Hand-over after the visit to the toy importer, for the design office.

They want a battery-operated walking toy robot for supermarket shelves, for children from three years up. Their cheap figures only stand there, and the walking ones come back with stripped drives.

**What it does**
- It walks forward on a smooth floor or table at 30 mm/s or more on fresh cells, swinging its arms. Eyes and chest flash, and it plays sounds.
- One press on its front starts or pauses the show. A separate switch turns everything off.
- The child can turn the head at least 25 degrees each way, and set each arm all the way round in steps of 30 degrees or less. The arms stay where they are put.
- If a child holds a leg while it walks, nothing may strip.
- With its arms down it must not topple on a 10-degree slope, whichever way it faces.

**Look**
An armoured humanoid in red, with silver thighs and fists, black feet, and a black blaster in the right hand. No screw heads on the front.

**Limits**
- At most 330 mm high and 190 mm wide over everything, for their window box.
- At most 550 g with cells.
- Ordinary AA cells (IEC LR6, up to 14.5 by 50.5 mm), 4.5 V in all, and about 1.8 W while walking with light and sound. The cells may be reached only with a tool.
- It is used indoors, and must pass EN 71-1 and EN 62115.

**Business**
They plan 100,000 a year. The factory cost should stay under 6 euros without cells. They would rather lose a movement than go over that, but they want legs and arms both moving. Processes and suppliers are ours to choose.

---

**What the floor and the child ask**

1. **Load cases.** I budget 425 g, or 4.2 N. Rubber on a smooth floor grips at about 0.9, so the feet together never push with more than 3.8 N. The brief gives no force for a leg bent by hand. I take 40 N at the ankle.

**Walking without balancing**

2. **The feet shuffle on one-way rollers.** Lifting a foot would mean carrying the body over the other one. With the legs 53 mm apart and the centre of mass about 165 mm up, that is a lean of 9 degrees at every step, and a second mechanism. Rollers that run forward and lock backward need only a swing.

3. **Stroke.** A crank of 3 mm throw works 30 mm above the hip, and the ankle hangs 125 mm below it. The leg swings 5.7 degrees each way, and the foot moves 25 mm. About 5.4 mm is lost before a roller locks, so two pushes give 2 × 19.6 = 39 mm a turn. A 2 mm throw would give 23 mm a turn, too slow at 60 rpm.

4. **The soles stay level.** A foot fixed to the leg would tilt with it, and over the 83.5 mm wheelbase one axle would lift by 8 mm. A second link, 13 mm behind the leg lever, makes a parallelogram.

5. **Rollers.** Each foot has two acetal wheels with rubber tyres. Their axles float 0.8 mm. A backward push rolls the wheel forward onto a fixed tooth. The rear axle stands 50.5 mm behind the shoulder line, because cells and motor lie toward the back.

**One motor for four limbs**

6. **Legs and arms share one crankshaft.** A second motor for the arms would add a gear train and a driver, and the cost aim rules it out. The cranks stand half a turn apart. Each also carries an eccentric, whose link rocks the arm through a 17 mm lever, about 10 degrees each way.

7. **Torque.** Grip caps the legs' demand: 3.8 N × 125/30 × 3 mm = 0.047 N m at the crank. Hanging arms add little. A 130-size motor on 4.5 V stalls at 2.7 mN m and idles at 9,400 rpm. Stages of 10:32, 10:30, 10:30 and 10:42 give 121:1. At 65% efficiency the crank stalls at 0.21 N m. Walking at 0.05 N m takes a quarter of that, and leaves about 59 rpm. A worm at 40% would leave 48 rpm and 31 mm/s, with nothing in hand.

8. **Clutch.** The output gear drives through eight dogs with 30-degree flanks, under an 11 N spring. 11 N × 5.6 mm × tan(30° + friction angle) is 0.044 N m at a friction of 0.1 and 0.054 at 0.2. Rubbing on sleeve and spring adds to that. I rate the slip at 0.07 N m, a third of stall.

**Legs that get bent**

9. **An acetal lever is the bone.** It is 3 mm thick and 14 wide at the hip. A steel strip would be stronger, but needs separate hubs. Moulding gives the bearings, the crank slot and the 8 mm ankle hub in one piece. At 40 N the hip bore sees 40 × 125 / 97 mm³ = 52 MPa.

10. **Stops protect the crank.** Ribs in the torso meet the lever 26.5 mm above the hip, just beyond its stroke, with 5,000 / 26.5 = 189 N. They don't help when a leg is pushed back from the end of its stroke. There the crank pin takes 5,000 / 30 = 167 N, and pin and shaft are still to be worked out for it.

11. **Hip pins are hardened steel, 3 mm.** Each stands in a blind gearbox seat, and its outer end lies in a saddle of the belt. The front pin's saddle is open to the rear. When the foot is forced back, 229 N act 12.7 mm from the seat, about 1,100 MPa. Soft steel would bend.

**Poses that stay**

12. **Arms.** A sprung jaw drops into a wheel with 15 notches, 24 degrees apart. It holds 6 N × 10.9 mm × tan 35° = 0.046 N m before friction. An arm of 50 g at 80 mm needs 0.04.

13. **Head.** Its neck flange is trapped between the torso halves. A rubber ring gives friction, and a lug stops it at 30 degrees each way.

**Cells, board and leads**

14. **Three cells lie side by side on the back,** in a well 46 by 56 mm. In the legs they would need wires through moving hips. The cover has two tabs and one captive screw.

15. **The board is screwed to the front of the gearbox,** with the push switch behind the belly button. The slide switch lies in the plus lead. Three plugs with 2, 3 and 4 poles can't be swapped. Supply and speaker leads are pressed into forks on the back wall, clear of the moving links.

**Making 100,000**

- Shells, feet and gearbox: ABS, injection-moulded, with walls of 1.5 or 1.3 mm. Most outer faces draw at 1.5 degrees, ribs at 0.5, and deep edges where steel meets steel lean 3.5.
- Head and torso part into front and rear, limbs into left and right. Torso and head screws enter from behind.
- Thighs and fists are pegged, cemented and sprayed silver.
- Visor and chest lens: clear red polycarbonate.
- Gears alternate between acetal and nylon, and are greased.
- Lever, links, foot, sole, wheel, rocker, hub and jaw each serve both sides from one mould.
- Contacts: stamped brass, nickel-plated. Crankshaft: upset from wire, knurled beside its collar, with a flat milled on each end. Ankle pins: cold-headed wire.
- Bought: motor, speaker, switches, lamps, plugs, bronze bushes, hip pins, shoulder rod, axles and 41 screws.

**Putting it together**

1. Fit tyres and axles to the wheels, lay them in the soles, and screw on the feet.
2. Pin lever and link to each foot. Close thigh and shin round them.
3. Close the blaster, then the right fist round its grip, then each arm round hub, jaw and fist.
4. Load the gearbox, close it, and press on the cranks. Add rod, rockers, legs and arms. These works now hold together by themselves.
5. Fit contacts, speaker and switch in the rear torso. Screw in the works, then the board.
6. Plug in motor, supply and speaker. Lay in the head, already closed round visor and lamp, and plug in its lamp. Screw on the chest.
7. Fit cells and cover.

For service, five screws free the chest. Thighs and fists don't reopen.

**Check against the brief**

- Height: met, 300 mm of 330. Width: met, 166 mm of 190, over the elbow discs.
- Mass: to be weighed. The budget is 425 g; a heavier estimate of 486 g also stays under 550.
- Speed: 39 mm/s by calculation, to be tested. It falls as the cells tire.
- Held leg: slip at 0.07 N m against 0.21 at stall, to be tested. At 486 g the grip can ask 0.054 N m of the crank, so with slippery grease the clutch may slip in walking. Even the 0.047 at 425 g is above the dogs' lowest 0.044. The spring must rise to about 15 N, for 0.060.
- Slope: to be tested. Half the track is 38 mm, and 165 × tan 10° needs 29. By estimate the same 29 mm fits before the front and rear axles with the arms down. Both arms straight ahead may use up the front margin. Facing downhill it rolls.
- Arm steps: met, 24 degrees of 30, all the way round. Arms that stay put: 0.046 N m against 0.04, to be tested. Head: met, 30 degrees for 25.
- Supply: met, three LR6 cells, 4.5 V. The largest fit: 44.5 mm across in 46, and 50.5 along in 56, with 4.7 left for the spring. Power: 0.4 A × 4.5 V = 1.8 W, to be tested.
- Arm swing: met, about 10 degrees each way. Tool for the cells, off switch and hidden screws: met. Colours: met, except the blaster's red muzzle, which must turn black or be agreed with the importer. Start button, lights and sound: to be tested, since the board's circuit isn't drawn yet.
- EN 71-1 and EN 62115: to be tested.
- Cost: not costed, and to be worked out against the 6 euros before moulds are ordered. One motor, shared moulds and cemented small shells serve it.

Weak spot: a leg bent hard. At 40 N the stop bears on only 2 × 1.8 mm, or 52 MPa, where ABS begins to dent. The rib starts 26 mm out to clear the arm link, and a thicker one would leave a deeper sink mark on the visible face. Forced back, the front hip pin also loads the mouth of its ABS seat with at least 229 × 23.1 / 10.4 = 509 N, which may widen it. At 70 N the lever reaches 90 MPa, about its bending strength. All this stays open. Before release the lever's edges must grow 2 mm outward at the stop, for 26 MPa, and on each side a strut must join the outer ends of the two hip pins, so that the rear pin's saddle backs the front pin too. The importer must say what force a leg has to bear.

design.py (build123d, millimetres) builds the pieces and their assembly, and ends with product, the parts list, where each made piece names the folder of its shop programs. Part 1 of 4:

FILE: design.py
"""Battery-operated walking toy robot. x is the robot's left, y runs rearward, z is up."""

import math
from functools import cache

from build123d import *


FRONT, REAR = -1, 1  # the halves of head and torso, along y
INNER, OUTER = -1, 1  # the halves of a left limb, along x
LEFT, RIGHT = 1, -1
WALL = 1.5
SKIN = 1.3  # the wall of arms, shins, feet and backpack
RIB = 1
DRAFT = 1.5
RIB_DRAFT = 0.5
SHUT_OFF = 3.5  # the lean of a notch's edge, where the steel of cavity and core meets
ROOT = 0.4  # radius at the roots of ribs and bosses; walls meet inside with half their thickness
EDGE = 1  # radius on the edges of the armour
PAST = 12  # how far a half's solids reach beyond its parting before they are cut
PLAY = 0.2  # between mouldings
GRIP = 0.06  # interference of a press fit in plastic

# Axes, as (y, z)
LEG_X = 26.5
HIP = (-6, 155)
ANKLE = (HIP[0], 30)
LINK_Y = HIP[0] + 13  # the parallel link stands behind the leg lever
HIP_PINS = [HIP, (LINK_Y, HIP[1])]
CRANK = (HIP[0], HIP[1] + 30)
THROW = 3
SHOULDER_Z = 226
ARM_X = 58  # the seam of the shoulder armour
FOREARM_X = 10  # the seam of the forearm lies this much further out
ELBOW = (-5, -40)  # from the shoulder
ELBOW_BEND = 37
NECK_Z = 249
NECK_TURN = 30

# Tapping screws 2.6 and their bosses
SCREW_D, PILOT, CLEAR, BOSS_D, WELL_D = 2.6, 2.1, 2.9, 5.2, 5.6
SMALL_D, SMALL_PILOT, SMALL_CLEAR = 2.2, 1.75, 2.4  # where the bosses are short: board and speaker
SPIGOT = 1  # a boss enters the other half's well by this much
SEAT = SPIGOT + WALL  # from the parting to the head of a shell screw
PEG_D, PEG_HOLE = 2.6, 2.7  # the pegs locate the halves that are cemented
WASHER_D = 7  # of the washer-head screws
PIN_D, PIN_BORE, HIP_PIN_L, ANKLE_PIN_L, ROD_L = 3, 3.1, 35, 17.5, 70  # hip, ankle and shoulder pins
PIN_SEAT = 2.96  # a light press, which ABS bears for good
HIP_PIN_X, SADDLE_X = 3.4, 36  # a hip pin stands in a blind seat of the gearbox, and its outer end lies in a saddle of the belt
STOP_Z, STOP_T, STOP_REACH = 181.5, 1.8, 9.2  # the ribs that stop a leg lever 0.3 beyond its stroke
STOP_X = 26  # their inner edge, beyond the end float of the arm link, whose eye sweeps past them

# Torso: rims at the parting (x, z), then the corners (x, y, z) of each piece of armour
CHEST_RIM = [(39, NECK_Z), (41, 247), (41.5, 236), (41.5, 212), (41, 197), (36, 193)]
RIBS_RIM = [(37, 204), (37, 185), (33.5, 182)]
WAIST_RIM = [(32.5, 195), (32.5, 167)]
BELT_RIM = [(33, 181), (38.5, 179), (42, 154), (39.5, 150.5)]
CROTCH_RIM = [(13.6, 165), (13.6, 141), (13.3, 132), (9.5, 127.5)]
LEG_NOTCH = {FRONT: [(13.7, 0), (13.9, 22.4), (27, 22.4), (34.5, 18.3), (36.9, 12), (37.9, 0)],  # x, and the distance from the parting
             REAR: [(13.7, 0), (14.8, 18.8), (27, 18.8), (34.5, 18.3), (36.9, 12), (37.9, 0)]}
WEB_Y, WEB_Z = -24.2, 145  # the face of the webs over the thighs, and their lower end
STRAP_RIM = [(21, 236), (21, 252), (31, 251.5), (31.3, 236)]
CHEST_Y, BACK_Y = -31, 21.4
CHEST = {FRONT: [(39, -12, 247.5), (20, -13, 248.5), (40.5, -17, 238), (38, -25, 240), (14, -30.6, 236),
                 (38, -25, 219), (19, -30.6, 219), (40.5, -17, 215), (37, -19, 205), (40.5, -11, 200), (26, -24, 200), (12, -28, 203)],
         REAR: [(39, 13, 247.8), (20, 14, 248.5), (38.5, BACK_Y, 246.5), (40.7, 18, 238), (39.7, BACK_Y, 238),
                (40.7, 18, 212), (39.7, BACK_Y, 212), (39.3, BACK_Y, 198), (40, 16, 198), (35, BACK_Y, 194.5)]}
RIBS = {FRONT: [(36.5, -10, 203), (36.5, -10, 185.5), (33, -12, 183.5), (30, -16, 203), (30, -16, 185)],
        REAR: [(36.4, BACK_Y, 203), (36.4, BACK_Y, 186), (33, BACK_Y, 183)]}
WAIST = {FRONT: [(31.5, -15, 194), (31.5, -15, 168), (25.5, -20.5, 194), (25.5, -20.5, 168), (12, -22, 194), (12, -22, 168)],
         REAR: [(31.5, BACK_Y, 190), (31.5, BACK_Y, 170)]}
BELT = {FRONT: [(36.5, -15, 173), (32, -13, 180), (38.5, -16, 153), (31, -21.5, 169), (33.5, -22, 152), (26, -24, 151.5), (10, -24.5, 169), (10, -24.5, 151.5)],
        REAR: [(37, 13, 178), (32, 18, 179.5), (39.5, 14, 154), (33, BACK_Y, 174), (35, BACK_Y, 155), (34, 20.5, 151.5)]}
CROTCH = {FRONT: [(12.9, -24, 164), (13, -21, 141), (12.7, -20, 135), (9, -19, 128.5), (10, -24, 136.5), (7.5, -22.5, 131.5), (7, -26, 150), (7, -26, 164)],
          REAR: [(13, 20, 161), (13.1, 18, 141), (12.7, 18, 134), (8.5, 17, 128.5), (9, 23, 140), (9, 23, 161)]}
STRAP = {FRONT: [(21.5, -15, 250), (30.5, -15, 249.8), (21.8, -24, 245), (30.2, -24, 245), (21.8, -27.3, 239), (30.2, -26.3, 239)],
         REAR: [(21.5, 12, 251.3), (30.5, 12, 251), (21.7, 18, 248), (30.3, 18, 248), (21.7, 18, 244), (30.3, 18, 244)]}
ABDOMEN = [(30, -16, 207), (31, -20, 198), (24, -28.3, 201), (16, -30.3, 205.5), (30.5, -19, 189),
           (21.5, -27, 188), (11, -30, 189), (28.5, -18.5, 183), (22.5, -23, 181.5), (11, -27, 176), (0, -27, 171.5)]
BELLY_Y = -31.5
BELLY = [(4.5, BELLY_Y, 188), (10.5, BELLY_Y, 185.5), (9, BELLY_Y, 178.5), (0, BELLY_Y, 175.3)]
HIP_GUARD = [(31, -19, 181.5), (34.5, -12, 182), (36, -16, 172), (33, -21, 178), (29, -23.3, 177.5), (34.3, -22.3, 157),
             (37, -17, 155), (27, -24.8, 153.5), (16, -26, 171), (4, -26.3, 169.5), (4, -26.3, 158), (16, -26, 157)]
BELT_FRAME = [(4.4, 168.7), (16.2, 169.8), (29, 176.7), (31.5, 174.5), (33, 157.5), (26.8, 154.3), (10, 158.8), (4.4, 158.8)]
BELT_PANEL = [(26.4, 172.7), (19, 167.5), (10.7, 166.2), (10.7, 160.7), (24.4, 156.6), (29.7, 162), (29, 168.3), (26.6, 168)]
BUCKLE_BASE = [(10.5, -28.4, 158.8), (9, -28.4, 150)]
BUCKLE = [(2.5, -29.8, 165.9), (4.9, -30.2, 160.2), (3.4, -29.8, 151.2)]
BUCKLE_SLOT = [(5.1, 157), (6.2, 157), (5.3, 152.3), (4.2, 152.3)]
BELT_PLATE = [(24.5, 172.5), (30.5, 172.5), (32.5, 158), (24.5, 155.5)]  # on the back
CROTCH_FRAME = [(5.4, -27, 147.7), (9.6, -25.2, 136.6), (7.5, -24.3, 132.5)]
CROTCH_PANEL = [(3.3, -25.9, 145.4), (6.9, -24.3, 136.3)]
COLLAR = [(19.2, -13.8, 249.5), (17.3, -15.2, 243.5), (15.8, -23, 238.6), (13.4, -31, 234.5)]
VENT = [(29.5, 217.5), (18.5, 217.5), (24, 203), (15, 206)]
VENT_RIBS = 4
VENT_RIM = [(30.3, -26.6, 216.5), (31.5, -26.2, 216.5), (25.2, -25.1, 204), (26.4, -24.7, 204)]
RING_Z, RING_D, LENS_D = 220, 41, 17
RING_SCREWS, RING_SEAT_Y = [(-15, RING_Z), (15, RING_Z)], -26.3
BUTTON_Z, BUTTON_D = 181.7, 6.5
TORSO_SCREWS = [(x, z) for z in (241.5, 197) for x in (-31.5, 31.5)] + [(0, 137)]

# Speaker, switch, cells and board
SPEAKER_D, SPEAKER_Y, SPEAKER_Z = 28, 26.4, 163.5
SPEAKER_POD = [(23, 29, 179.6), (23, 29, 160.5), (9, 29, 147)]
SPEAKER_PADS = (8.9, 2.7)  # from its middle, and apart
CLAMP_Y, CLAMP_T, CLAMP_SCREWS = 22.4, 1.4, [(-17.3, SPEAKER_Z), (17.3, SPEAKER_Z)]
SWITCH = (34, 211)  # x, z
SWITCH_L, SWITCH_W, SWITCH_H, SWITCH_TRAVEL, SWITCH_PITCH = 12.7, 6.9, 8, 4, 4.7
SWITCH_SCREW = (SWITCH[0] - 5.9, SWITCH[1])
CELL_D, CELL_L, CELL_PITCH = 14.3, 50.3, 15  # IEC LR6 (AA); the well takes the largest, 14.5 x 50.5
WELL_X, WELL_Z0, WELL_Z1, WELL_H = 23, 184, 240, 13
CELL_Y = BACK_Y + CELL_D / 2 + 0.05
CONTACT_T, CONTACT_W, CONTACT_H, TONGUE_W = 0.4, 13.4, 12, 4
TONGUE_L, TAG_BEND, TAG_R = 1.2, 60, 0.4  # a tongue runs straight for this length; its tag is bent over behind the floor
BRIDGE, TERMINAL = (2, 2), (1, 4)  # cells touched, and length of the tag
TAG_HOLE, TAG_HOLE_D = 2.2, 1.5  # along the tag
LIP, LIP_GAP, LIP_T = 1.2, 0.45, 0.9  # the lips over a contact's edges: their overlap, the groove under them, their thickness
CELL_SPRING_D, CELL_SPRING_WIRE = 5.5, 0.5
CELL_SPRING_L = WELL_Z1 - WELL_Z0 - 2 * CONTACT_T - CELL_L
COVER_X, COVER_Z0, COVER_Z1, COVER_Y = 28.6, 180.3, 243.7, 38
COVER_NOZZLES = [(x, z) for x in (-18, 18) for z in (193, 205)]
COVER_TABS, TAB_W, TAB_HOOK = (188.5, 231), 5, 2
COVER_SCREW, COVER_LUG, KEEPER_D = (-33.3, 214), 5.4, 5
BOARD_Y, BOARD_T = -23.6, 1.2  # its front face
BOARD = [(5.5, 177.6), (14.6, 190), (14.6, 231)]
BOARD_SCREWS = [(-BOSS_D / 2, z) for z in (200.5, 214)]
SOCKET_Z = 224.75
POLES = {"lamp": 2, "motor": 3, "supply": 4}  # no two plugs are alike; the supply's takes the speaker's leads too
SOCKETS = {"lamp": (-10.3, SOCKET_Z), "motor": (-2, SOCKET_Z), "supply": (8.3, SOCKET_Z)}
PLUG_PITCH, PLUG_H, LED_PITCH, PUSH_PITCH, PUSH_TRAVEL = 2, 8, 2.54, (6.5, 4.5), 0.25
PUSH_H, PUSH_SPARE = 3.5, 0.5  # of the push switch's body, and the room left over it after the click
WIRE_D, FORK_GAP, FORK_T, FORK_L, FORK_H = 1.1, 1, 1.5, 3, 4.2  # the forks on the back wall pinch the leads
LEAD_X, LEAD_Z = 21, 231.5  # the leads climb the back wall beside the gearbox, and run across above it
UPRIGHT_FORKS, LEVEL_FORKS = [(-LEAD_X, 186), (-LEAD_X, 215), (LEAD_X, 225)], [(x, LEAD_Z) for x in (-15.5, 5, 15.5)]

# Head
DOME_Z, DOME_R = 278.5, 21.5
BROW = [(26, 305), (26, 281), (20, 282.3), (13, 283), (4.5, 279.5)]
FACE_RIM = [(13, 293), (20, 285), (20.3, 272), (16, 258)]
FACE = [(9, -9, 292), (6.3, -18, 284), (15.5, -12, 284), (19.3, -6, 284), (6.3, -18, 268), (15.5, -12, 272), (19.3, -6, 272), (9, -15.5, 258)]
NAPE = [(0, 289), (15, 288), (20.05, 283.5), (20.3, 272), (16.1, 256.3, 6), (10, 252.5), (0, 252)]
HELMET_BANDS = [[(19.5, 274.5), (20.9, 275), (20.8, 279), (19.4, 279.5)], [(15.2, 256.5), (16.8, 257.6, 1), (17.7, 260.6, 0.8), (16.2, 261.4)]]  # round the back
CHIN = [(0, 266), (16.7, 265), (16.5, 256.5, 6), (10, 252.5), (0, 252)]
EAR_Z = 280.3
EAR = [(0, 14), (10.8, 15), (10.3, 23.8), (9.3, 24), (9, 25.2), (7.5, 26.4), (0, 26.9)]
EAR_STRIP = [(9, 20.9), (11.2, 21.2), (11.1, 23.3), (9, 23.6)]
AERIAL = [(21, 293.8), (23.2, 293.8), (24.6, 289), (24.4, 287.5), (20.9, 287.5)]
CREST = [(4, -16, 295.8), (5.4, -21.5, 291), (4, -22.5, 279.7), (5, -22.5, 288)]
BROW_SCOOP, SCOOP_DEEP = [(6, 286.3), (10.8, 286), (5.8, 282)], 0.45
HORN = [(13.7, -13, 294.3), (11.2, -14.5, 295.5), (7.4, -18, 292.3), (8.3, -19.5, 288.3), (11.2, -18, 288), (13.6, -15, 290.5)]
HORN_RIM = [(12.6, 299), (14.6, 299), (15.8, 291), (14, 286), (8, 286), (6.8, 293)]
DIMPLES = [(11.1, -16.1, 292.7), (9.2, -17.9, 290.7), (11.9, -16.4, 290.1), (2.3, -17.9, 294.3)]  # three in a horn, one in the crest
MOUTH = [(4.4, -21.5, 272), (8.3, -18.3, 269.5), (8.3, -19.3, 265.5), (4.4, -22.5, 266), (8.3, -20, 259.2), (4.4, -21.5, 259.2), (8.2, -18, 255.3)]
JAW_KNOB = (18, 265.6, 3.5)  # x, z, radius
VISOR_WINDOW = [(4.6, 279.9), (10.5, 283.6), (14, 283.6), (15.4, 273.7), (7.6, 269.8), (4.6, 272.4)]
VISOR_EDGE, VISOR_Y = (-16.8, 16.8, 268.6, 284.4), -4
HEAD_LAMP_Y, HEAD_LAMP_Z = 3.6, 277
NECK_D, NECK_GROOVE, NECK_FLANGE, NECK_SPIGOT = 23, 19, 24, 14
FLANGE_Z, FRICTION_Z, FRICTION_CORD = 245.2, 242.6, 2
NECK_SHOULDER, NECK_SHOULDER_Z = 16, FRICTION_Z + FRICTION_CORD / 2 + 0.15  # it keeps the friction ring level with its saddle
LUG_R, LUG_W = 14.5, 4
HEAD_SCREWS = [(0, 289), (-8.5, 265), (8.5, 265)]

# Legs: rows (z, front, back, width, corner along x, corner along y), x from the leg's seam
THIGH = {OUTER: [(162, -12.5, 12.5, 6.5, 3, 5), (152, -17.6, 15, 8.8, 3, 6), (141, -20.2, 16.8, 14, 5, 7.5), (129, -19.6, 16.5, 16, 6, 8),
                 (119, -18, 15, 15.2, 5.5, 8), (107, -15.6, 13.1, 13, 4.5, 7), (95, -13.5, 12, 11, 4, 6)],
         INNER: [(162, -12.5, 12.5, 11.3, 3, 5), (152, -17.6, 15, 12.1, 3, 5), (141, -20.2, 16.8, 12.4, 3, 5), (129, -19.6, 16.5, 12.6, 3, 5),
                 (119, -18, 15, 13.4, 3.5, 6), (107, -15.6, 13.1, 12.9, 4.5, 7), (95, -13.5, 12, 11, 4, 6)]}
THIGH_GROOVES, GROOVE_W, GROOVE_DEEP = (142, 134.6, 127.6, 120.7), 0.7, 0.5
THIGH_PEGS = [(HIP[0], 124), (-14.4, 135)]
KNEE_SOCKET = [(11, -17.5, 115), (14.9, -11.5, 115), (14.9, 8.5, 115), (11, 14.7, 115), (8.3, -13.5, 94), (11.2, -9, 94), (11.2, 7.5, 94), (8.3, 12.1, 94)]
SHIN = [(102, -17.5, 15.5, 15, 5, 6), (91, -19, 17, 15.7, 6, 8), (78, -18.5, 19, 16.5, 6.5, 9),
        (64, -17, 19.5, 16.3, 6.5, 9), (50, -15.5, 17, 14.6, 5, 8), (38, -15, 15.5, 13.2, 4, 7)]
KNEE = (-4, 98.7)
KNEE_DISC = [(0, 5), (10.7, 6), (10.5, 15.5), (9.8, 16.8), (6.5, 19.6), (0, 19.9)]
KNEE_RIB, KNEE_RIB_GAP = (95.5, 108.5), 0.05  # from and to, along z: a rib in each knee disc holds the thigh's side, with room for its paint
CALF = (-1, 77.5)
CALF_PAD = [(0, 6), (12.7, 7), (12.3, 15.8), (10.5, 17.1), (9.5, 17.2), (8, 18.6, 3), (0, 19.2)]
KNEE_CAP = [(9, -19, 113.3), (9, -22, 111), (9.5, -22, 96), (9.5, -19.5, 86), (9.5, -10, 112), (10, -10, 86)]
KNEE_PAD = [(5.2, -24.5, 106), (6.3, -27.5, 95.5), (7, -25.5, 86), (8.7, -21, 91), (7, -19, 106.5), (7.5, -14, 84.2)]
KNEE_BACK = [(8, 19, 104), (8, 20.5, 97), (8, 18.5, 90), (8, 17, 106), (8.5, 7, 105), (8.5, 7, 90)]
KNEE_PLATE = [(11, -19.6, 94), (13.3, -16.5, 93), (10.5, -19, 73), (12.5, -16.3, 71.5), (9, -18.5, 70), (13, -12, 93), (12, -12, 71)]
SHIN_RIDGE = [(4.3, -20.2, 85), (5, -19.4, 72), (6, -17.3, 55), (5, -12, 85), (6.7, -12, 55)]
SHIN_PANEL = [(16.6, -7, 62.5), (16.6, 7, 62.5), (15, -5.5, 48), (15, 6, 48)]
ANKLE_GUARD = [(7.3, -11, 56.5), (7.3, -20, 56.3), (7.3, -25.5, 49.2), (7.3, -26.7, 44.5), (7.3, -25.5, 39.5), (7.3, -11, 38)]
CUFF = [(14, -21, 45.6), (14.6, -24, 38), (15.5, -6, 43), (15.8, 6, 44), (13, 18, 43.5),
        (17, -16, 35), (19, -8, 32.8), (18.3, 14, 32.5), (15, 21.5, 32.5), (15, -24, 34.6)]
CUFF_BAND = [(15, -25.3, 39.2), (16, -26.2, 34.2), (17.5, -18, 39), (18.3, -18, 33.3)]
ANKLE_BOLT = (-17, 41.5)
SHIN_SCREWS = [(HIP[0], 86), (HIP[0], 54)]
LEVER_T, LEVER_W, LEVER_HEAD, LEVER_TIP, LEVER_TIP_T, LINK_W, LINK_EYE = 3, 8, 14, 11.4, 2, 5, 6.8
LEVER_KNEE, LEVER_KNEE_Z = 11, 93  # the lever tapers from the hip to this width, under the thigh's end
LEVER_WEB, LEVER_WEB_T, LEVER_WEBS = 4, 1.5, [(60, 80), (92, 120), (128, 149)]  # between its holes it is cored out to an I
LEVER_RECESS = WASHER_D / 2 + 0.6  # round its slot, for the washer; the rim keeps its full thickness for the stops
LEVER_SIDE = LEVER_T / 2 + 0.1
ANKLE_HUB_D, ANKLE_HUB_L = 6.4, 8

# Feet
SOLE_Z = 1
HEEL_Y = 60  # far enough back to stand facing up a slope of 10 degrees
FOOT_PLAN = [(17, HEEL_Y, 5), (22, 4, 40), (22, -36, 14), (15, -46, 7)]
FOOT = [(14, -46.3, 8.5), (22.3, -33, 8.5), (22.3, 4, 8.5), (17.3, HEEL_Y + 0.3, 8.5), (12.7, -41, 21.8), (17.3, -25, 27),
        (18, -10, 27.5), (16.3, 19, 27.5), (13.8, HEEL_Y - 4.5, 16.5), (24, -36, 4), (16, -48, 4), (24, 4, 4), (19, HEEL_Y + 2, 4)]
FOOT_PLATE = [(23.3, -29, 1.2), (23.3, 4, 1.2), (23, -24, 11), (21.2, -10, 22), (21, 0, 22), (19, -29, 1.2), (19, 4, 1.2), (17, -10, 22.5), (17, 0, 22.5)]
FOOT_RIBS = 8
HEEL_PANEL = [(9, HEEL_Y - 21, 22), (7, HEEL_Y - 8, 18.1)]
TOWER, TOWER_Z = (-10, 10, -19, 15.5, 2), 35.5  # x, y and corner radius of the ankle tower
ANKLE_PIN_X = 0.5  # its middle, when it stands on the tower's far wall
TOWER_GUIDE = 9.75  # the cuff guides the tower's sides
# Rollers
TYRE_D, TYRE_W, TYRE_X, DRUM_D = 14, 4, 9.5, 10.4  # a tyre on each end of a wheel
AXLE_D, AXLE_L, AXLE_Z, AXLE_FLOAT = 2, 28, 6.85, 0.8
AXLE_YS = (-33, HEEL_Y - 9.5)
WHEEL_X = TYRE_X + TYRE_W / 2 + PLAY
CATCH_Z, CATCH_GAP = AXLE_Z - 0.5, 0.15  # the underside of the fixed tooth, and its gap to the free wheel
RATCHET_TEETH, RATCHET_TIP, RATCHET_ROOT, RATCHET_W = 20, 6.5, 5.6, 3
SOLE_SCREWS, SOLE_LEVEL = [(0, AXLE_YS[0] + 11.5), (0, AXLE_YS[1] - 15)], 6.6  # one beside each axle

# Arms: x from the shoulder's seam, y and z from the shoulder axis
ARMOUR = [(-16.7, -7.5), (-22, 4.5, 2), (-22.8, 10, 8), (-18, 26.2, 2), (4, 28.6, 20), (20, 19.5, 14), (21, 2, 10), (17, -7.5)]
ARMOUR_EDGE = [(-8, 34), (-8, 24), (-10, 10.8), (-0.5, -6.3), (0, -12), (20, -12), (20, 34)]
ARMOUR_CAP = [(10, -19.5, 25), (9.5, -16, 28), (10, 6, 29), (10, 19, 21), (11.3, -23.5, 9.6), (11, 22, 6), (15, -15, -6), (15, 15, -6),
              (6, -18.5, -9), (6, 18.5, -9), (17, -12, 8), (20.3, -4, 14), (20.3, 6, 14), (21, -4, 4), (21, 7, 4), (19.5, -5, -8), (19.5, 6, -8)]
ARMOUR_DISCS = [(-21.4, 14.4, 16), (20.4, 10.5, 177)]  # y, z, tilt
ARMOUR_SKIRT = {OUTER: (10.3, 11.5), INNER: (5.5, -1)}  # how far the plate under the front disc reaches from the seam, at its top and its bottom
ELBOW_GUARD = [(6.5, 16, 3.5), (6.5, 16, -4.5), (7.5, 12, 8), (7.5, 12, -8.5), (7.5, 8, 8), (7.5, 8, -8.5)]
UPPER_ARM = {OUTER: [(16.5, -13, 0), (16.5, 12, 0), (17.3, -7, -28), (17.3, 9, -29),
                     (12, -16.5, -4), (12, 16, -4), (12, -8.5, -28.5), (12, 12, -29.5), (19.2, 0, -13), (19.2, 0, 0)],
             INNER: [(-12.5, -13, 0), (-12.5, 12, 0), (-11.5, -10.5, -12.5), (-11.5, 10, -13),
                     (-1, -7, -28), (-1, 9, -29), (-7, -16.1, -4), (-7, 15.6, -4), (3, -8.5, -28.5), (3, 12, -29.5)]}
YOKE = [(-14.5, -13, 19), (-14.5, 13, 18), (-14.5, -15, 4), (-14.5, 17, 6), (-14, -9, -11.5), (-14, 9, -11.5),
        (-12, -15.5, 22), (-12, 0, 25), (-12, 14, 20.5), (-12, -19.5, 4), (-12, 18.7, 8), (-11, -12.5, -12), (-11, 12.5, -12)]
SHOULDER_BOSS_D, SHOULDER_FACE = 26, -16.2
JOG = [(0, 4), (FOREARM_X, -19)]  # the seam steps outward down the upper arm
HOSE_RIBS = 6
# Forearm, fist and blaster: x from the forearm's seam, y and z from the elbow, z up the forearm
FOREARM = [(10, -7.5, 12, 10.5, 4, 5), (2, -10.8, 14, 12.4, 4.5, 6), (-9, -11, 14, 12.6, 4.5, 6), (-20, -10.5, 12.8, 12.2, 4, 5.5), (-29, -10.2, 11.7, 11.6, 3.5, 5)]
FOREARM_PLATES = [(-12.9, 2, 0), (-12.4, -3, -5), (-11.9, -14, -18), (-11.3, -17, -21)]  # y of the face; z of its lower edge at the side and at the seam
WRIST_Z = -35
WRIST_NECK, WRIST_FLANGE = 5.5, 7.2
ELBOW_DISC = [(0, 4), (9.5, 5), (9.2, 13.2), (7.3, 14.9), (0, 15.2)]
ELBOW_DISC_AT = (0.5, -1.5)
PALM = {OUTER: [(9, -8, -35.2), (9, 9, -35.2), (4, -10.2, -35.2), (4, 10.3, -35.2), (9.8, -8.5, -52), (9.8, 8.5, -52),
                (5.5, -10.5, -52), (5.5, 10.5, -52), (3, -10.3, -59), (3, 10.3, -59), (6, -8.5, -57.5), (6, 8.5, -57.5)],
        INNER: [(-8, -6, -35.2), (-8, 8, -35.2), (-3, -10.2, -35.2), (-3, 10.3, -35.2), (-9, -5, -49), (-9, 8, -49), (-3, -10.4, -52), (-3, 10.4, -52)]}
FINGERS = [(-1, -10.6, -45), (-1, 10.4, -45), (-6, -10.4, -46.5), (-6, 10.2, -46.5), (-11, -10.2, -54), (-11, 10, -54), (-8.5, -10.2, -58.8), (-8.5, 10, -58.8)]
FINGER_GAPS = (-5.2, 0, 5.2)
THUMB = [(-9.5, -8.3, -37), (-9.5, -1, -37), (-13, -8.6, -44), (-13, -1.5, -44), (-16.3, -8.3, -53), (-16.3, -2.5, -53), (-13, -8.5, -55.5), (-13, -2.5, -55.5)]
BORE_Y = -23
BLASTER_STOCK = [(7.5, -27, -20), (7.5, -15, -20), (7.5, -27, -26), (7.5, -15, -26), (5.5, -26, -44), (5.5, -14, -44)]
BLASTER_BODY = [(9.3, -25.5, -38), (9.3, -15, -37), (8.8, -26.5, -55), (8.8, -14, -55), (7, -28.5, -38.5), (7, -28.5, -56), (6.5, -11, -55.5), (6.5, -11, -39)]
BLASTER_RAIL = [(5, -31.5, -19.3), (5, -17, -18.3), (5, -33.3, -32), (2.8, -33, -37.5), (5, -22, -36)]
BLASTER_SHROUD = [(8.5, -25.5, -59), (8.5, -19, -59), (10.7, -24.5, -65), (10.7, -19.5, -65), (10.7, -24.5, -79),
                  (10.7, -19.5, -79), (7.5, -25.5, -86), (7.5, -19, -86), (6.5, -27.3, -62), (6.5, -27.3, -84), (6, -15, -62), (6, -15, -83)]
BARREL_END = -90
BLASTER_RINGS = (-67, -73, -79)
BLASTER_SCREWS = [(-20.3, -49.5), (-20.5, -73)]
GRIP_Z, GRIP_L, GRIP_X, GRIP_END = -44.7, 11, 5.7, 6.5
FIST_PEG, FIST_POSTS = (1.5, GRIP_Z), {OUTER: BOSS_D, INNER: 3.4}  # in the right fist they pass through the grip
MUZZLE_D, MUZZLE_L, MUZZLE_HEAD, MUZZLE_FLUTES = 9, 14.5, 7.5, 10
MUZZLE_NECK, MUZZLE_GROOVE = 4.8, (-0.1, 1.9)

# Shoulder drive
ROCKER_R, ROCKER_X, ROCKER_D, ROCKER_T, KEY, KEY_L = 17, 25, 18, 2, 7, 6
KEY_X = ROCKER_X + ROCKER_T
ARM_LINK_L, ARM_LINK_X, ARM_LINK_T = 38.8, 22, 2.4
CRANK_FLANGE = ARM_LINK_X - 1.4
ECCENTRIC_D, ECCENTRIC_LAG, CRANK_PIN_D = 13.5, 75, BOSS_D
CRANK_PIN_END, ROCKER_PIN_END = LEG_X - LEVER_T / 2 + LEVER_TIP_T + PLAY, ARM_LINK_X - PLAY  # where the washer-head screws seat
HUB_D, HUB_NECK, HUB_GROOVE = 14, 10.5, (39.6, 41.7)
STAR_NOTCHES, STAR_TIP, STAR_ROOT, STAR_FLANK, STAR_X0, STAR_X1 = 15, 9.5, 8.4, 35, -6, -0.2
JAW_PIVOT, JAW_PIN_D, JAW_NOSE, JAW_SWING = (-13.5, STAR_TIP), 3.6, 2, 3.5
JAW_SEAT, JAW_SPRING_TOP, JAW_SPRING_D, JAW_SPRING_WIRE = 13, 23, 5, 0.6
JAW_X = (STAR_X0 + STAR_X1) / 2
ARM_SCREWS = [((12, 11.5), 0), ((-5.5, -41.5), FOREARM_X), ((-16.5, -57.5), FOREARM_X)]  # (y, z) and the x of the parting there
# Ranges of x, y and z round the roots of the hub's bearing, of the ribs on jaw and hub, and of the forearm's bosses
ARM_ROOTS = {INNER: [((-15, -6.5), (-9, 9), (-9, 18))],
             OUTER: [((0.2, 22), (-1, 1), (10.5, 30)), ((5, 22), (-8.5, 8.5), (0.5, 1.2))]
             + [((level + 3, 26), (y - 3, y + 3), (z - 3, z + 3)) for (y, z), level in ARM_SCREWS[1:]]}

# Gearbox: 10:32, 10:30, 10:30 and 10:42 make 121:1; teeth, clutch and pins are greased
MODULE, SHIFT, BACKLASH = 0.5, 0.35, 0.1
PINION_TEETH, CROWN_TEETH, WHEEL_TEETH, OUTPUT_TEETH = 10, 32, 30, 42
THIRD = (CRANK[0] + 5, CRANK[1] - 12)
SECOND = (THIRD[0] + 10, THIRD[1])
CROWN = (SECOND[0], SECOND[1] + 10)
CROWN_PINION, CROWN_DISC = (-1.8, 1.5), (3.3, 4.7)  # from and to, along x
CROWN_FLOAT = 0.05  # the mesh pushes the crown onto its boss, and there it keeps a contact ratio of 1.3
SECOND_PINION, SECOND_WHEEL = (-4.6, -1), (-1.4, 1)
THIRD_PINION, THIRD_WHEEL, THIRD_HUB = (-8.2, -4), (-4.2, -1.7), (-2, 2)
MOTOR_PINION_L, MOTOR_PINION_BORE = 6.5, 5.7  # its blind bore stops on the end of the shaft
MOTOR_PINION_SEAT, MOTOR_PINION_BAND = 2 - GRIP, [-0.03, 0.035]  # it is gauged, so that every pinion grips the shaft and none splits
GEAR_PIN_D, GEAR_PIN_L, GEAR_BORE, GEAR_PIN_SEAT = 2, 20, 2.12, 2.03
LAND = 2.9  # the length that grips, in the seats of bushes and hip pins
MOTOR_D, MOTOR_FLATS, MOTOR_L, MOTOR_SHAFT_L, MOTOR_BOSS, MOTOR_TAGS = 20.1, 15.1, 25, 9, 6.1, 13.3  # size 130
MOTOR_Z = CROWN[1] + 14.5  # its front face
BOX_IN, BOX_WALL = 10.1, 1.3
GEAR_CASE = [(-18.6, 197.6, 10), (-0.1, 197.6, 0.7), (-0.1, 224, 2), (18.1, 224, 2), (18.1, 197),
             (19.4, 193, 2), (19.4, 166, 6), (13, 159), (13, 149, 4), (-12, 149, 4), (-12, 169), (-18.6, 177, 10)]
BOX_SCREWS, BOX_SPIGOT_D = [(-4, 207), (-15.8, 165), (16.6, 155.5)], 4.4
BOX_FLOAT = 0.25  # the halves may differ by this much each way between their screws
EAR_Y, EAR_T, BOX_MOUNTS = 12, 2, [(-15.5, 208), (15.5, 208)]
HIP_BOSS_D, HIP_BOSS_X = 6.4, 13.8  # the tube of the shoulder rod has the same sizes
BUSH_D, BUSH_L, BUSH_X = 8, 4, 11.1  # pressed in from outside, down to a lip
END_PLAY = 0.2  # of the crankshaft, each way, between cranks and bushes
SHAFT_D, SHAFT_L, SHAFT_COLLAR_D, SHAFT_COLLAR_X, KNURL_SEAT = 4, 47, 6, 1, 3.9
FLAT_X, FLAT_DEEP = BUSH_X + BUSH_L + END_PLAY, 1  # each crank stops on the shoulder of its flat
CLUTCH_TEETH, CLUTCH_X, CLUTCH_RISE, CLUTCH_FLANK, CLUTCH_END, SLEEVE_D = 8, -7.9, 0.6, 30, BOX_IN - 0.5, 6.8
OUTPUT_FACE, CLUTCH_SPRING_L, CLUTCH_SPRING_D, CLUTCH_SPRING_WIRE = -5.3, 11, 9, 0.8


# ---------------------------------------------------------------- drafted and sculpted bodies

def spot(axis, u, v, d):
    """The point at d along an axis; u and v are the other two coordinates, in the order x, y, z."""
    return Vector({"x": (d, u, v), "y": (u, d, v), "z": (u, v, d)}[axis])


def rim(outline, axis, d, inset):
    """A closed outline of corners (u, v) or (u, v, radius), drawn in by inset."""
    points = [Vector(*p[:2]) for p in outline]
    hand = math.copysign(1, sum(a.cross(b).Z for a, b in zip(points, points[1:] + points[:1])))
    corners = []
    for k, p in enumerate(points):
        a, b = (p - points[k - 1]).normalized(), (points[(k + 1) % len(points)] - p).normalized()
        turn = math.atan2(a.cross(b).Z, a.dot(b))
        inward = Vector(-a.Y - b.Y, a.X + b.X).normalized() * hand
        p, bulge = p + inward * inset / math.cos(turn / 2), math.copysign(1, turn * hand)
        r = max(outline[k][2] - bulge * inset, 0.2) if len(outline[k]) > 2 else 0
        run = r * abs(math.tan(turn / 2))
        arc = (p - a * run, p + inward * bulge * r * (1 / math.cos(turn / 2) - 1), p + b * run)
        corners.append([spot(axis, q.X, q.Y, d) for q in (arc if r else [p])])
    edges = []
    for here, there in zip(corners, corners[1:] + corners[:1]):
        edges += [Edge.make_three_point_arc(*here)] if len(here) > 1 else []
        edges.append(Edge.make_line(here[-1], there[0]))
    return edges


def prism(outline, axis, d0, d1, inset=0, draft=DRAFT):
    """The outline at d0, drawn out to d1 and narrowing on the way."""
    low, high = rim(outline, axis, d0, inset), rim(outline, axis, d1, inset + abs(d1 - d0) * math.tan(math.radians(draft)))
    sides = [Face(Wire.make_polygon([a @ 0, a @ 1, b @ 1, b @ 0]))
             if a.geom_type == GeomType.LINE else Shell.make_loft([Wire(a), Wire(b)], True).face() for a, b in zip(low, high)]
    return Solid(Shell([Face(Wire(low)), *sides, Face(Wire(high))])).fix()


def post(axis, at, d0, d1, diameter, draft=RIB_DRAFT):
    """A round post or core pin of that diameter at d0, narrowing toward d1."""
    base = Plane(spot(axis, *at, d0), x_dir=spot(axis, 0.8, 0.6, 0), z_dir=spot(axis, 0, 0, d1 - d0))
    tip = diameter / 2 - abs(d1 - d0) * math.tan(math.radians(draft))
    return Solid.make_cone(diameter / 2, tip, abs(d1 - d0), base) if draft else Solid.make_cylinder(tip, abs(d1 - d0), base)


def turned(profile, axis, at=(0, 0), wall=0):
    """A body of revolution from corners (radius, place along the axis) or (radius, place, corner radius), less wall all over."""
    section = Face(Wire(rim([(p[0] or -wall, *p[1:]) for p in profile], "y", 0, wall)))
    return Plane(spot(axis, *at, 0), x_dir=spot(axis, 0.8, 0.6, 0), z_dir=spot(axis, 0, 0, 1)).location * Solid.revolve(section, 360, Axis.Z)


def rect(u0, u1, v0, v1, *r):
    return [(u0, v0, *r), (u1, v0, *r), (u1, v1, *r), (u0, v1, *r)]


def flipped(points):
    return [(-p[0], *p[1:]) for p in points]


def both(points):
    """The corners of one side, and their mirror images."""
    return [*points, *(p for p in flipped(points[::-1]) if p[0])]


def pair(*solids):
    return [*solids, *(s.mirror(Plane.YZ) for s in solids)]


def fused(solids, cuts=()):
    whole = solids[0].fuse(*solids[1:]) if len(solids) > 1 else solids[0]
    return whole.cut(*cuts) if cuts else whole


def facets(points, pull, wall=0, edge=0, draft=DRAFT, deep=None, level=0):
    """A convex piece of armour through the points, less wall all over, its edges rounded by edge.
    Its sides fall with draft to beyond the parting (at level along the pull), or to deep under its lowest point."""
    points, pull, lean = [Vector(p) for p in points], Vector(pull), math.radians(draft)
    with BuildPart() as hull:
        ConvexPolyhedron([*points, *(p - pull * 100 for p in points)])
    planes = [(-pull, deep - min(p.dot(pull) for p in points) if deep else PAST - level + 2 * wall)]
    for face in hull.faces():
        n = face.normal_at()
        on = [p for p in points if abs((p - face.center()).dot(n)) < 1e-5]
        if n.dot(pull) < -1e-6 or (n.dot(pull) < 1e-6 and all(abs(p.dot(pull) - level) < 1e-6 for p in on)):
            continue
        if n.dot(pull) < math.sin(lean):
            n = (n - pull * n.dot(pull)).normalized() * math.cos(lean) + pull * math.sin(lean)
        if all((n - m).length > 1e-5 for m, _ in planes):
            planes.append((n, min(p.dot(n) for p in on)))
    faces, inset = [], max(wall, edge) if edge else wall
    for n, d in planes:
        ring = [Plane(n * (d - inset), z_dir=n).from_local_coords(p) for p in rect(-900, 900, -900, 900)]
        for m, e in (plane for plane in planes if plane[0] is not n):
            out = [(p, p.dot(m) - e + inset) for p in ring]
            ring = [q for (a, s), (b, t) in zip(out, out[1:] + out[:1]) for q in [a] * (s <= 0) + ([a + (b - a) * (s / (s - t))] if s * t < 0 else [])]
        ring = [p for k, p in enumerate(ring) if (p - ring[k - 1]).length > 1e-6]
        faces += [Face(Wire.make_polygon(ring))] if len(ring) > 2 else []
    block = Solid(Shell(faces)).fix()
    return block.offset_3d(None, inset - wall, tolerance=1e-5) if inset > wall else block


def eased(wall, edge=0):
    """The radius on a block's edges: outside the one given, and for its room the one that leaves half a wall in the corners."""
    return 1.5 * wall or edge


def tray(outline, axis, d0, d1, inset=0, draft=DRAFT, radius=0):
    """A prism whose far end is rounded all round."""
    block = prism(outline, axis, d0, d1, inset, draft)
    return block.fillet(radius, block.faces().sort_by(Axis((0, 0, 0), spot(axis, 0, 0, d1 - d0)))[-1].edges()) if radius else block


def limb(rows, side, wall=0, round_=0.6, past=5):
    """One half of a smooth limb along z, parted at x = 0, through rows (z, front, back, width, corner along x, corner along y) from the top down.
    round_ runs from 0, a flat chamfer, to 1, a full corner."""
    lean, wires = math.tan(math.radians(DRAFT)), []
    for k, (z, front, back, width, cx, cy) in enumerate(rows):
        a, b = rows[max(k - 1, 0)], rows[min(k + 1, len(rows) - 1)]
        front, back, width = (v + way * wall * math.hypot(1, (a[i] - b[i]) / (a[0] - b[0])) for i, v, way in ((1, front, 1), (2, back, -1), (3, width, -1)))
        cx, cy, end = cx - wall / 2, cy - wall / 2, (k == len(rows) - 1) - (k == 0)
        at = lambda x, y: Vector(side * x, y, z + end * (wall + x * lean))
        floor, crown = -past - wall, (front + back) / 2
        line = [(floor, front + floor * lean), (width - cx, front + (width - cx) * lean), (width - 0.4, front + cy),
                (width - 0.4, back - cy), (width - cx, back - (width - cx) * lean), (floor, back - floor * lean)]
        corner = lambda p, q, y: ((p[0] + q[0]) / 2 * (1 - round_) + (width - 0.6) * round_, (p[1] + q[1]) / 2 * (1 - round_) + y * round_)
        spans = [line[:2], [line[1], corner(*line[1:3], front + width * lean), line[2]], [line[2], (width + 0.4, crown), line[3]],
                 [line[3], corner(*line[3:5], back - width * lean), line[4]], line[4:], [line[5], line[0]]]
        wires.append(Wire([Edge.make_bezier(*(at(*p) for p in span)) for span in spans]))
    return Solid.make_loft(wires)


def sided(points, side):
    return points if side == OUTER else flipped(points)


def plate(points, side, edge=0):
    """A raised detail on a limb's half; it runs in to the seam, so that it draws."""
    return facets(sided(points, side), (side, 0, 0), 0, edge)


def pad(points, draft=20, deep=2, pull=(0, FRONT, 0)):
    """A low, bevelled detail on a face that looks along the pull."""
    return facets(points, pull, 0, 0, draft, deep)


def polar(radius, angle, centre=(0, 0)):
    return centre[0] + radius * math.cos(math.radians(angle)), centre[1] + radius * math.sin(math.radians(angle))


def beyond(axis, side, level=0):
    """All that lies on the other side of a flat parting."""
    return prism(rect(-400, 400, -400, 400), axis, level, level - side * 60, draft=0)


def inside_corners(part, x=None, y=None, z=None):
    """The sharp inside edges of a part whose middles lie at those levels or within those ranges (from, to)."""
    spans = [(-400, 400) if v is None else v if isinstance(v, tuple) else (v - 0.001, v + 0.001) for v in (x, y, z)]
    sides = {}
    for face in part.faces():
        for edge in face.edges():
            if edge.length > 0.01 and all(min(span) <= c <= max(span) for c, span in zip(edge @ 0.5, spans)):
                sides.setdefault(edge, []).append((face.normal_at(edge @ 0.5), edge % 0.5))
    return [edge for edge, ((a, along), *other) in sides.items() if other and a.cross(other[0][0]).dot(along) < -0.7]


def hollow(room, far, features=()):
    """What the core takes out of a half: its room and all beyond its parting, less its bosses and ribs."""
    return fused([room, far], features)


# ---------------------------------------------------------------- screw joints between halves

def wells(axis, places, side, wall, level=0):
    """The wells that take the screws' heads in the half on that side."""
    return [post(axis, at, level + side * (SEAT - wall), level + side * 40, WELL_D + 2 * wall, -RIB_DRAFT) for at in places]


def cups(axis, places, side, level=0):
    """The rim at the foot of each well, which pilots the other half's boss."""
    return [post(axis, at, level, level + side * (SPIGOT + 0.5), WELL_D + 2 * SKIN - 0.4, -DRAFT) for at in places]


def cup_holes(axis, places, side, level=0):
    profile = [(0, -0.5), (BOSS_D / 2 + 0.9, -0.5), (BOSS_D / 2 + 0.1, 0.3), (BOSS_D / 2 + 0.08, SPIGOT), (CLEAR / 2, SPIGOT), (CLEAR / 2, SEAT + 0.5), (0, SEAT + 0.5)]
    return [turned([(r, level + side * d) for r, d in profile], axis, at) for at in places]


def bosses(axis, places, tip, root, pilot=PILOT):
    """Screw bosses as tubes: left standing in a shell's room, they are cored right down to its wall."""
    return [post(axis, at, tip, root, BOSS_D, -RIB_DRAFT).cut(*pilots(axis, [at], tip, root + math.copysign(1, root - tip), pilot)) for at in places]


def pilots(axis, places, tip, floor, diameter=PILOT):
    """Cored holes with a lead-in."""
    way, narrow = math.copysign(1, floor - tip), diameter / 2 - abs(floor - tip) * math.tan(math.radians(0.5))
    return [turned([(0, tip - way * 0.2), (diameter / 2 + 0.5, tip - way * 0.2), (diameter / 2, tip + way * 0.3), (narrow, floor), (0, floor)], axis, at)
            for at in places]


def bore(axis, at, d0, d1, diameter, ends=(1, 1)):
    """A true bore for a pin, with a lead-in at each open end."""
    way, r = math.copysign(1, d1 - d0), diameter / 2
    first = [(0, d0 - way * 0.1), (r + 0.4, d0 - way * 0.1), (r, d0 + way * 0.3)] if ends[0] else [(0, d0), (r, d0)]
    last = [(r, d1 - way * 0.3), (r + 0.4, d1 + way * 0.1), (0, d1 + way * 0.1)] if ends[1] else [(r, d1), (0, d1)]
    return turned(first + last, axis, at)


def rib(axis, u0, u1, v0, v1, tip, root):
    """A rib of that size at its tip, growing toward its root."""
    return prism(rect(*sorted((u0, u1)), *sorted((v0, v1))), axis, tip, root, draft=-RIB_DRAFT)


# ---------------------------------------------------------------- torso

def on_rim(outline):
    return [(x, 0, z) for x, z in outline]


def on_vent(x, z, high=0):
    """A point over the slanted floor of a vent."""
    return x, -25.3 + (x - VENT[0][0]) / 4 - (z - VENT[0][1]) * 0.23 - high, z


@cache
def torso_body(side, wall):
    """The torso's half on that side as one solid, less wall all over."""
    pull = (0, side, 0)
    blocks = [facets(both(on_rim(outline) + armour[side]), pull, wall, eased(wall, edge)) for outline, armour, edge in
              ((CHEST_RIM, CHEST, EDGE), (RIBS_RIM, RIBS, 0), (WAIST_RIM, WAIST, 0), (BELT_RIM, BELT, EDGE), (CROTCH_RIM, CROTCH, 0))]
    blocks += pair(facets(on_rim(STRAP_RIM) + STRAP[side], pull, wall, eased(wall)))
    if side == REAR:
        return fused([*blocks, facets(both(SPEAKER_POD), pull, wall, eased(wall, EDGE))], wells("y", TORSO_SCREWS, REAR, wall))
    blocks += [facets(both(armour), pull, wall, eased(wall)) for armour in (ABDOMEN, BELLY, BUCKLE)] + pair(facets(HIP_GUARD, pull, wall, eased(wall)))
    recesses = [facets(both(COLLAR), (0, 1, 0), -wall, 0, 4, 14), *pair(facets([on_vent(*p) for p in VENT], (0, 1, 0), -wall, 0, 10, 14))]
    recesses.append(facets(both([(7.3, -28.8, 199), (7, -28.5, 189.2)]), (0, 1, 0), -wall, 0, 25, 5))
    ring_seat = post("y", (0, RING_Z), CHEST_Y + wall, -13, RING_D - 1 - 2 * wall, -DRAFT)
    return fused([fused(blocks, recesses), ring_seat], [post("y", at, RING_SEAT_Y - WALL + wall, CHEST_Y - 2, BOSS_D + 0.2 + 2 * wall, -DRAFT) for at in RING_SCREWS])


def hip_saddle(side):
    """Two jaws and a stop between them inside the belt, for the outer end of a hip pin"""
    (y, z), gap = HIP_PINS[side == REAR], PIN_D / 2 + 0.1
    jaws = ([(SADDLE_X, z - gap), (SADDLE_X, z - 2.7), (38.8, z - 5), (43, z - 5), (43, z - gap)],
            [(SADDLE_X, z + gap), (SADDLE_X, z + 2.8), (43, z + 4.8), (43, z + gap)])
    stop = rib("y", SADDLE_X, 43, z - RIB / 2, z + RIB / 2, y + side * gap, side * 20)
    return [*(prism(jaw, "y", 0, side * 20, draft=-RIB_DRAFT) for jaw in jaws), stop]


def leg_notch(side):
    """Its edges lean from the pull, and so does its lower face, which in front runs on from the end of the web"""
    reach, low = (-WEB_Y, WEB_Z) if side == FRONT else (BACK_Y, 151.3)
    corners = [(x, side * y, z) for x, y in LEG_NOTCH[side] for z in (low - (reach - y) * math.tan(math.radians(SHUT_OFF)), 153.8)]
    return facets(corners, (0, side, 0), draft=RIB_DRAFT).cut(*hip_saddle(side))

def torso_openings(side):
    """Notches in the rim for neck, shoulders and legs; holes for the screws, and in front for lamp and button."""
    neck = post("z", (0, 0), 246, 252, NECK_GROOVE + 2 * PLAY, 0) & prism(rect(-12, 12, 245, 250.5), "y", -side, side * 12, draft=SHUT_OFF)
    shoulder = post("x", (0, SHOULDER_Z), 38, 44, HUB_NECK + 2 * PLAY, 0) & prism(rect(37, 42.5, SHOULDER_Z - 7, SHOULDER_Z + 7), "y", -side, side * 7, draft=SHUT_OFF)
    notches = [neck.solid(), *pair(shoulder.solid(), leg_notch(side))]
    if side == REAR:
        return notches + cup_holes("y", TORSO_SCREWS, REAR)
    return notches + [post("y", (0, z), -28, -33, d)
        for z, d in ((RING_Z, 8), (BUTTON_Z, BUTTON_D + 0.6))] + [post("y", at, RING_SEAT_Y + 1, RING_SEAT_Y - 2, CLEAR, 0) for at in RING_SCREWS]


def torso_ribs(side):
    """The hip pins' saddles, the leg levers' stops, and the saddle of the neck's friction ring"""
    stop = rib("y", STOP_X, 36, STOP_Z - STOP_T / 2, STOP_Z + STOP_T / 2, HIP[0] + side * STOP_REACH, side * 24)
    return [*pair(*hip_saddle(side), stop), rib("y", -12, 12, FRICTION_Z - 0.5, FRICTION_Z + 0.5, 0, side * 24)]


def torso_seats(side):
    """The beds of the gearbox's hip bosses and of the friction ring, and the lead-ins of the saddles"""
    reach, r = (-HIP[0] if side == FRONT else LINK_Y), HIP_BOSS_D / 2 + 0.1
    slot = prism(rect(-3, reach + r, HIP[1] - r, HIP[1] + r, r - 0.1) if side == REAR else rect(-reach - r, 3, HIP[1] - r, HIP[1] + r, r - 0.1), "x", 11, 15, draft=0)
    mouth = prism([(-side, HIP[1] - 2.6), (-side, HIP[1] + 2.6), (side * 1.2, HIP[1] + 1.4), (side * 1.2, HIP[1] - 1.4)], "x", SADDLE_X - 1, HIP_PIN_X + HIP_PIN_L + 0.5, draft=0)
    return [*pair(slot, mouth), post("z", (0, 0), FRICTION_Z - 2, FRICTION_Z + 2, NECK_SPIGOT + 1.75 * FRICTION_CORD, 0)]


def strap_steps(side):
    return pair(facets(on_rim([(29, 238), (29, 250.6), (33.3, 250.2), (33.5, 238)]) + [(x, side * y, z) for x in (29, 33)
        for y, z in ([(14, 248.5), (23.3, 243.5), (25.3, 239.5)] if side == FRONT else [(14, 249), (17, 247)])], (0, side, 0)))


def make_torso_front():
    (a, b, c, d), vents, slab = [Vector(p) for p in VENT], [], pad([on_vent(*p, 1.3) for p in rect(12, 32, 200, 220)], deep=3)
    for k in range(VENT_RIBS):
        ends = [(a + (c - a) * t, b + (d - b) * t) for t in ((k + 0.13) / VENT_RIBS, (k + 0.87) / VENT_RIBS)]
        (p, q), (r, s) = ends
        vents.append((slab & prism([tuple(v)[:2] for v in (p + (q - p) * 0.1, q, s, r + (s - r) * 0.1)], "y", -20, -31, -0.3, 3)).solid())
    frame = (facets(HIP_GUARD, (0, FRONT, 0), -1.7) & prism(BELT_FRAME, "y", -18, -30, -0.6, 4)).cut(prism(BELT_PANEL, "y", -30, -18, -0.3, 4))
    with BuildPart() as shell:
        add(torso_body(FRONT, 0))
        add(strap_steps(FRONT))
        add(pair(*vents, pad(VENT_RIM, 10, 1.4), pad([(x, y, z) for x in (6.9, 8.9) for y, z in ((-16.3, 244.3), (-28, 237.6))], DRAFT, 4)))  # vents and collar ribs
        add(pair(frame, pad([(31, -26, 160.2), (27, -27.2, 164), (23, -28, 160.5), (26.5, -27.2, 156.3)], 12, 3),
            pad([(32.3, -22.8, 174), (35, -20, 172), (33.4, -23.5, 160), (36.3, -20, 159)], 8, 7)))
        add([pad(both(BUCKLE_BASE), 15, 5), pad(both(CROTCH_FRAME), 12, 3), pad(both([(6.2, -29.6, 198.3), (5.9, -29.3, 190.3)]), 15, 1.2)])
        add(pair(prism([(10, 152), (25, 152), (25, 151.6), (18, 150.3, 12), (14, WEB_Z), (10, WEB_Z)], "y", WEB_Y, 1, draft=-SHUT_OFF)))  # webs over the thighs
        add(post("y", (0, BUTTON_Z), BELLY_Y + 0.5, BELLY_Y - 0.6, BUTTON_D + 3.2, 15))  # bezel
        add([facets(both(CROTCH_PANEL), (0, 1, 0), 0, 0, 25, 3), post("y", (0, 163), -30.7, -29.5, 1.8, 15),
             *pair(prism(BUCKLE_SLOT, "y", -28.5, -27.5, draft=5))], mode=Mode.SUBTRACT)
        add(hollow(torso_body(FRONT, WALL), beyond("y", FRONT), torso_ribs(FRONT) + bosses("y", TORSO_SCREWS, SPIGOT, -28)), mode=Mode.SUBTRACT)
        add(torso_openings(FRONT) + torso_seats(FRONT), mode=Mode.SUBTRACT)
    return shell.part


def rear_windows():
    """Speaker holes, and slots for the switch's lever, the cover's tabs and the contacts' tongues"""
    grille = [(0, SPEAKER_Z)] + [polar(r, 360 * k / n, (0, SPEAKER_Z)) for r, n in ((4.7, 6), (9.4, 12)) for k in range(n)]
    x, z = SWITCH
    slots = [rect(x - 2, x + 2, z - 4.5, z + 4.5, 0.5)] + [rect(COVER_X - SKIN - TAB_HOOK - 0.2, COVER_X + 0.15, v - TAB_W / 2 - PLAY, v + TAB_W / 2 + PLAY)
             for v in COVER_TABS]
    tongues = [(u, v) for u in (-CELL_PITCH, CELL_PITCH) for v in (WELL_Z0, WELL_Z1 - CONTACT_T - PLAY)]
    slots += [rect(u - TONGUE_W / 2 - 0.15, u + TONGUE_W / 2 + 0.15, v, v + CONTACT_T + PLAY) for u, v in tongues]
    return [post("y", at, 27, 30, 2.5, 0) for at in grille] + [prism(slot, "y", BACK_Y - WALL - 0.1, BACK_Y + 0.001, draft=0) for slot in slots]


def contact_grooves():
    """At the well's lower end: lips on its side walls, and a T-shaped post between the two contacts. Each contact slides in behind two of them"""
    edge, between, gap, face = CELL_PITCH + CONTACT_W / 2, (CELL_PITCH - CONTACT_W) / 2, WELL_Z0 + LIP_GAP, WELL_Z0 + LIP_GAP + LIP_T
    side = [(edge + PLAY, WELL_Z0 - 0.5), (WELL_X + 0.5, WELL_Z0 - 0.5), (WELL_X + 0.5, face), (edge - LIP, face), (edge - LIP, gap), (edge + PLAY, gap)]
    tee = [(u - CELL_PITCH / 2, v) for u, v in both([(between - PLAY, WELL_Z0 - 0.5), (between - PLAY, gap), (between + LIP, gap), (between + LIP, face)])]
    return [prism(outline, "y", BACK_Y - 0.1, BACK_Y + CONTACT_H - 2, draft=RIB_DRAFT) for outline in (side, flipped(side), tee)]


def lead_forks():
    """Pairs of prongs on the back wall, between which the leads are pressed"""
    floor, spans = BACK_Y - WALL, [(way * FORK_GAP / 2, way * (FORK_GAP / 2 + FORK_T)) for way in (-1, 1)]
    return ([rib("y", x + a, x + b, z - FORK_L / 2, z + FORK_L / 2, floor - FORK_H, BACK_Y) for x, z in UPRIGHT_FORKS for a, b in spans]
            + [rib("y", x - FORK_L / 2, x + FORK_L / 2, z + a, z + b, floor - FORK_H, BACK_Y) for x, z in LEVEL_FORKS for a, b in spans])


def well_root(at, floor):
    """The round between a screw's well and the floor of the back"""
    r = WELL_D / 2 + WALL + floor * math.tan(math.radians(RIB_DRAFT))
    return turned([(0, floor - 1), (r - 0.1, floor - 1), (r, floor - 0.03, ROOT), (r + 1, floor + 0.1), (0, floor + 0.5)], "y", at)


def make_torso_rear():
    """The back, with its battery well, speaker pod and switch pocket"""
    (x, z), floor, seat = SWITCH, BACK_Y - WALL, (0, SPEAKER_Z)
    stop = LUG_R * math.sin(math.radians(NECK_TURN)) + LUG_W / 2 * math.cos(math.radians(NECK_TURN))
    pocket = rect(x - SWITCH_W / 2, x + SWITCH_W / 2, z - SWITCH_L / 2, z + SWITCH_L / 2)
    with BuildPart() as shell:
        add(torso_body(REAR, 0))
        fillet(inside_corners(shell.part, (-WELL_X - 1, WELL_X + 1), BACK_Y, (SPEAKER_POD[-1][2], COVER_Z0)), ROOT)  # round the speaker's pod
        add(strap_steps(REAR))
        add([*pair(pad([(u, BACK_Y + 0.6, v) for u, v in BELT_PLATE], 25, 1, (0, 1, 0))), pad(both([(9, BACK_Y + 0.5, 244.8), (8.5, BACK_Y + 0.3, 248)]), DRAFT, 7, (0, 1, 0))])  # and the collar
        # Battery well, with ribs between the cells
        well = rect(-WELL_X, WELL_X, WELL_Z0, WELL_Z1)
        add(prism(well, "y", BACK_Y - 0.5, BACK_Y + WELL_H, -WALL, RIB_DRAFT).cut(prism(well, "y", BACK_Y, BACK_Y + WELL_H + 1, draft=-RIB_DRAFT)))
        add(pair(rib("y", (CELL_PITCH - WALL) / 2, (CELL_PITCH + WALL) / 2, WELL_Z0 + 3, WELL_Z1 - 3, BACK_Y + 3.5, BACK_Y - 0.5)))
        fillet([edge for way in (LEFT, RIGHT) for edge in inside_corners(shell.part, way * WELL_X, BACK_Y)], WALL / 2)
        fillet([edge for edge in inside_corners(shell.part, (-WELL_X - 2, WELL_X + 2), BACK_Y, (COVER_Z0 + 1, COVER_Z1))
                if all(abs((edge @ 0.5).Z - end) > 0.1 for end in (WELL_Z0, WELL_Z1))], ROOT)  # but not where the contacts stand
        add([groove.rotate(Axis((0, 0, (WELL_Z0 + WELL_Z1) / 2), (0, 1, 0)), turn) for groove in contact_grooves() for turn in (0, 180)])
        inside = torso_ribs(REAR) + cups("y", TORSO_SCREWS, REAR) + bosses("y", BOX_MOUNTS, EAR_Y, BACK_Y) + lead_forks()
        inside += [post("y", COVER_SCREW, 13, BACK_Y, BOSS_D, -RIB_DRAFT), *pair(rib("y", stop + 0.1, stop + 1.3, FRICTION_Z, NECK_Z - 1, 9.5, BACK_Y))]  # and the neck's stops
        inside += [prism(rect(x - SWITCH_W / 2 - WALL, 40, z - SWITCH_L / 2 - WALL, z + SWITCH_L / 2 + WALL), "y", 14, BACK_Y, draft=-RIB_DRAFT),
                   *bosses("y", [SWITCH_SCREW], floor - SWITCH_H, BACK_Y)]
        inside += [well_root(at, floor) for at in TORSO_SCREWS[:4]]
        inside += [post("y", seat, SPEAKER_Y - 1.8, 29, SPEAKER_D + 2.8, -DRAFT), *(post("y", at, CLAMP_Y, 29, BOSS_D, -RIB_DRAFT) for at in CLAMP_SCREWS)]
        add(hollow(torso_body(REAR, WALL), beyond("y", REAR), inside), mode=Mode.SUBTRACT)
        fillet(inside_corners(shell.part, (-WELL_X - 1, WELL_X + 1), floor, (STOP_Z, FRICTION_Z + 1)) + inside_corners(shell.part, (-WELL_X, -40), floor, (z - 4, z + 8))
               + inside_corners(shell.part, (-WELL_D, WELL_D), (SEAT + 1, SPEAKER_Y), (TORSO_SCREWS[-1][1] - 5, TORSO_SCREWS[-1][1] + 5)), ROOT)  # forks, bosses and the neck's saddle
        add([prism(pocket, "y", floor, 10, -0.1, -RIB_DRAFT), post("y", seat, SPEAKER_Y, 24, SPEAKER_D + PLAY, -4),
             post("y", seat, SPEAKER_Y + 1, 24, SPEAKER_D - 4, -4)], mode=Mode.SUBTRACT)
        add(wells("y", TORSO_SCREWS[:2], REAR, 0), mode=Mode.SUBTRACT)
        add(torso_openings(REAR) + torso_seats(REAR) + rear_windows(), mode=Mode.SUBTRACT)
        add(pilots("y", CLAMP_SCREWS, CLAMP_Y, 27.8, SMALL_PILOT) + pilots("y", [COVER_SCREW], BACK_Y, 14.2), mode=Mode.SUBTRACT)
    return shell.part
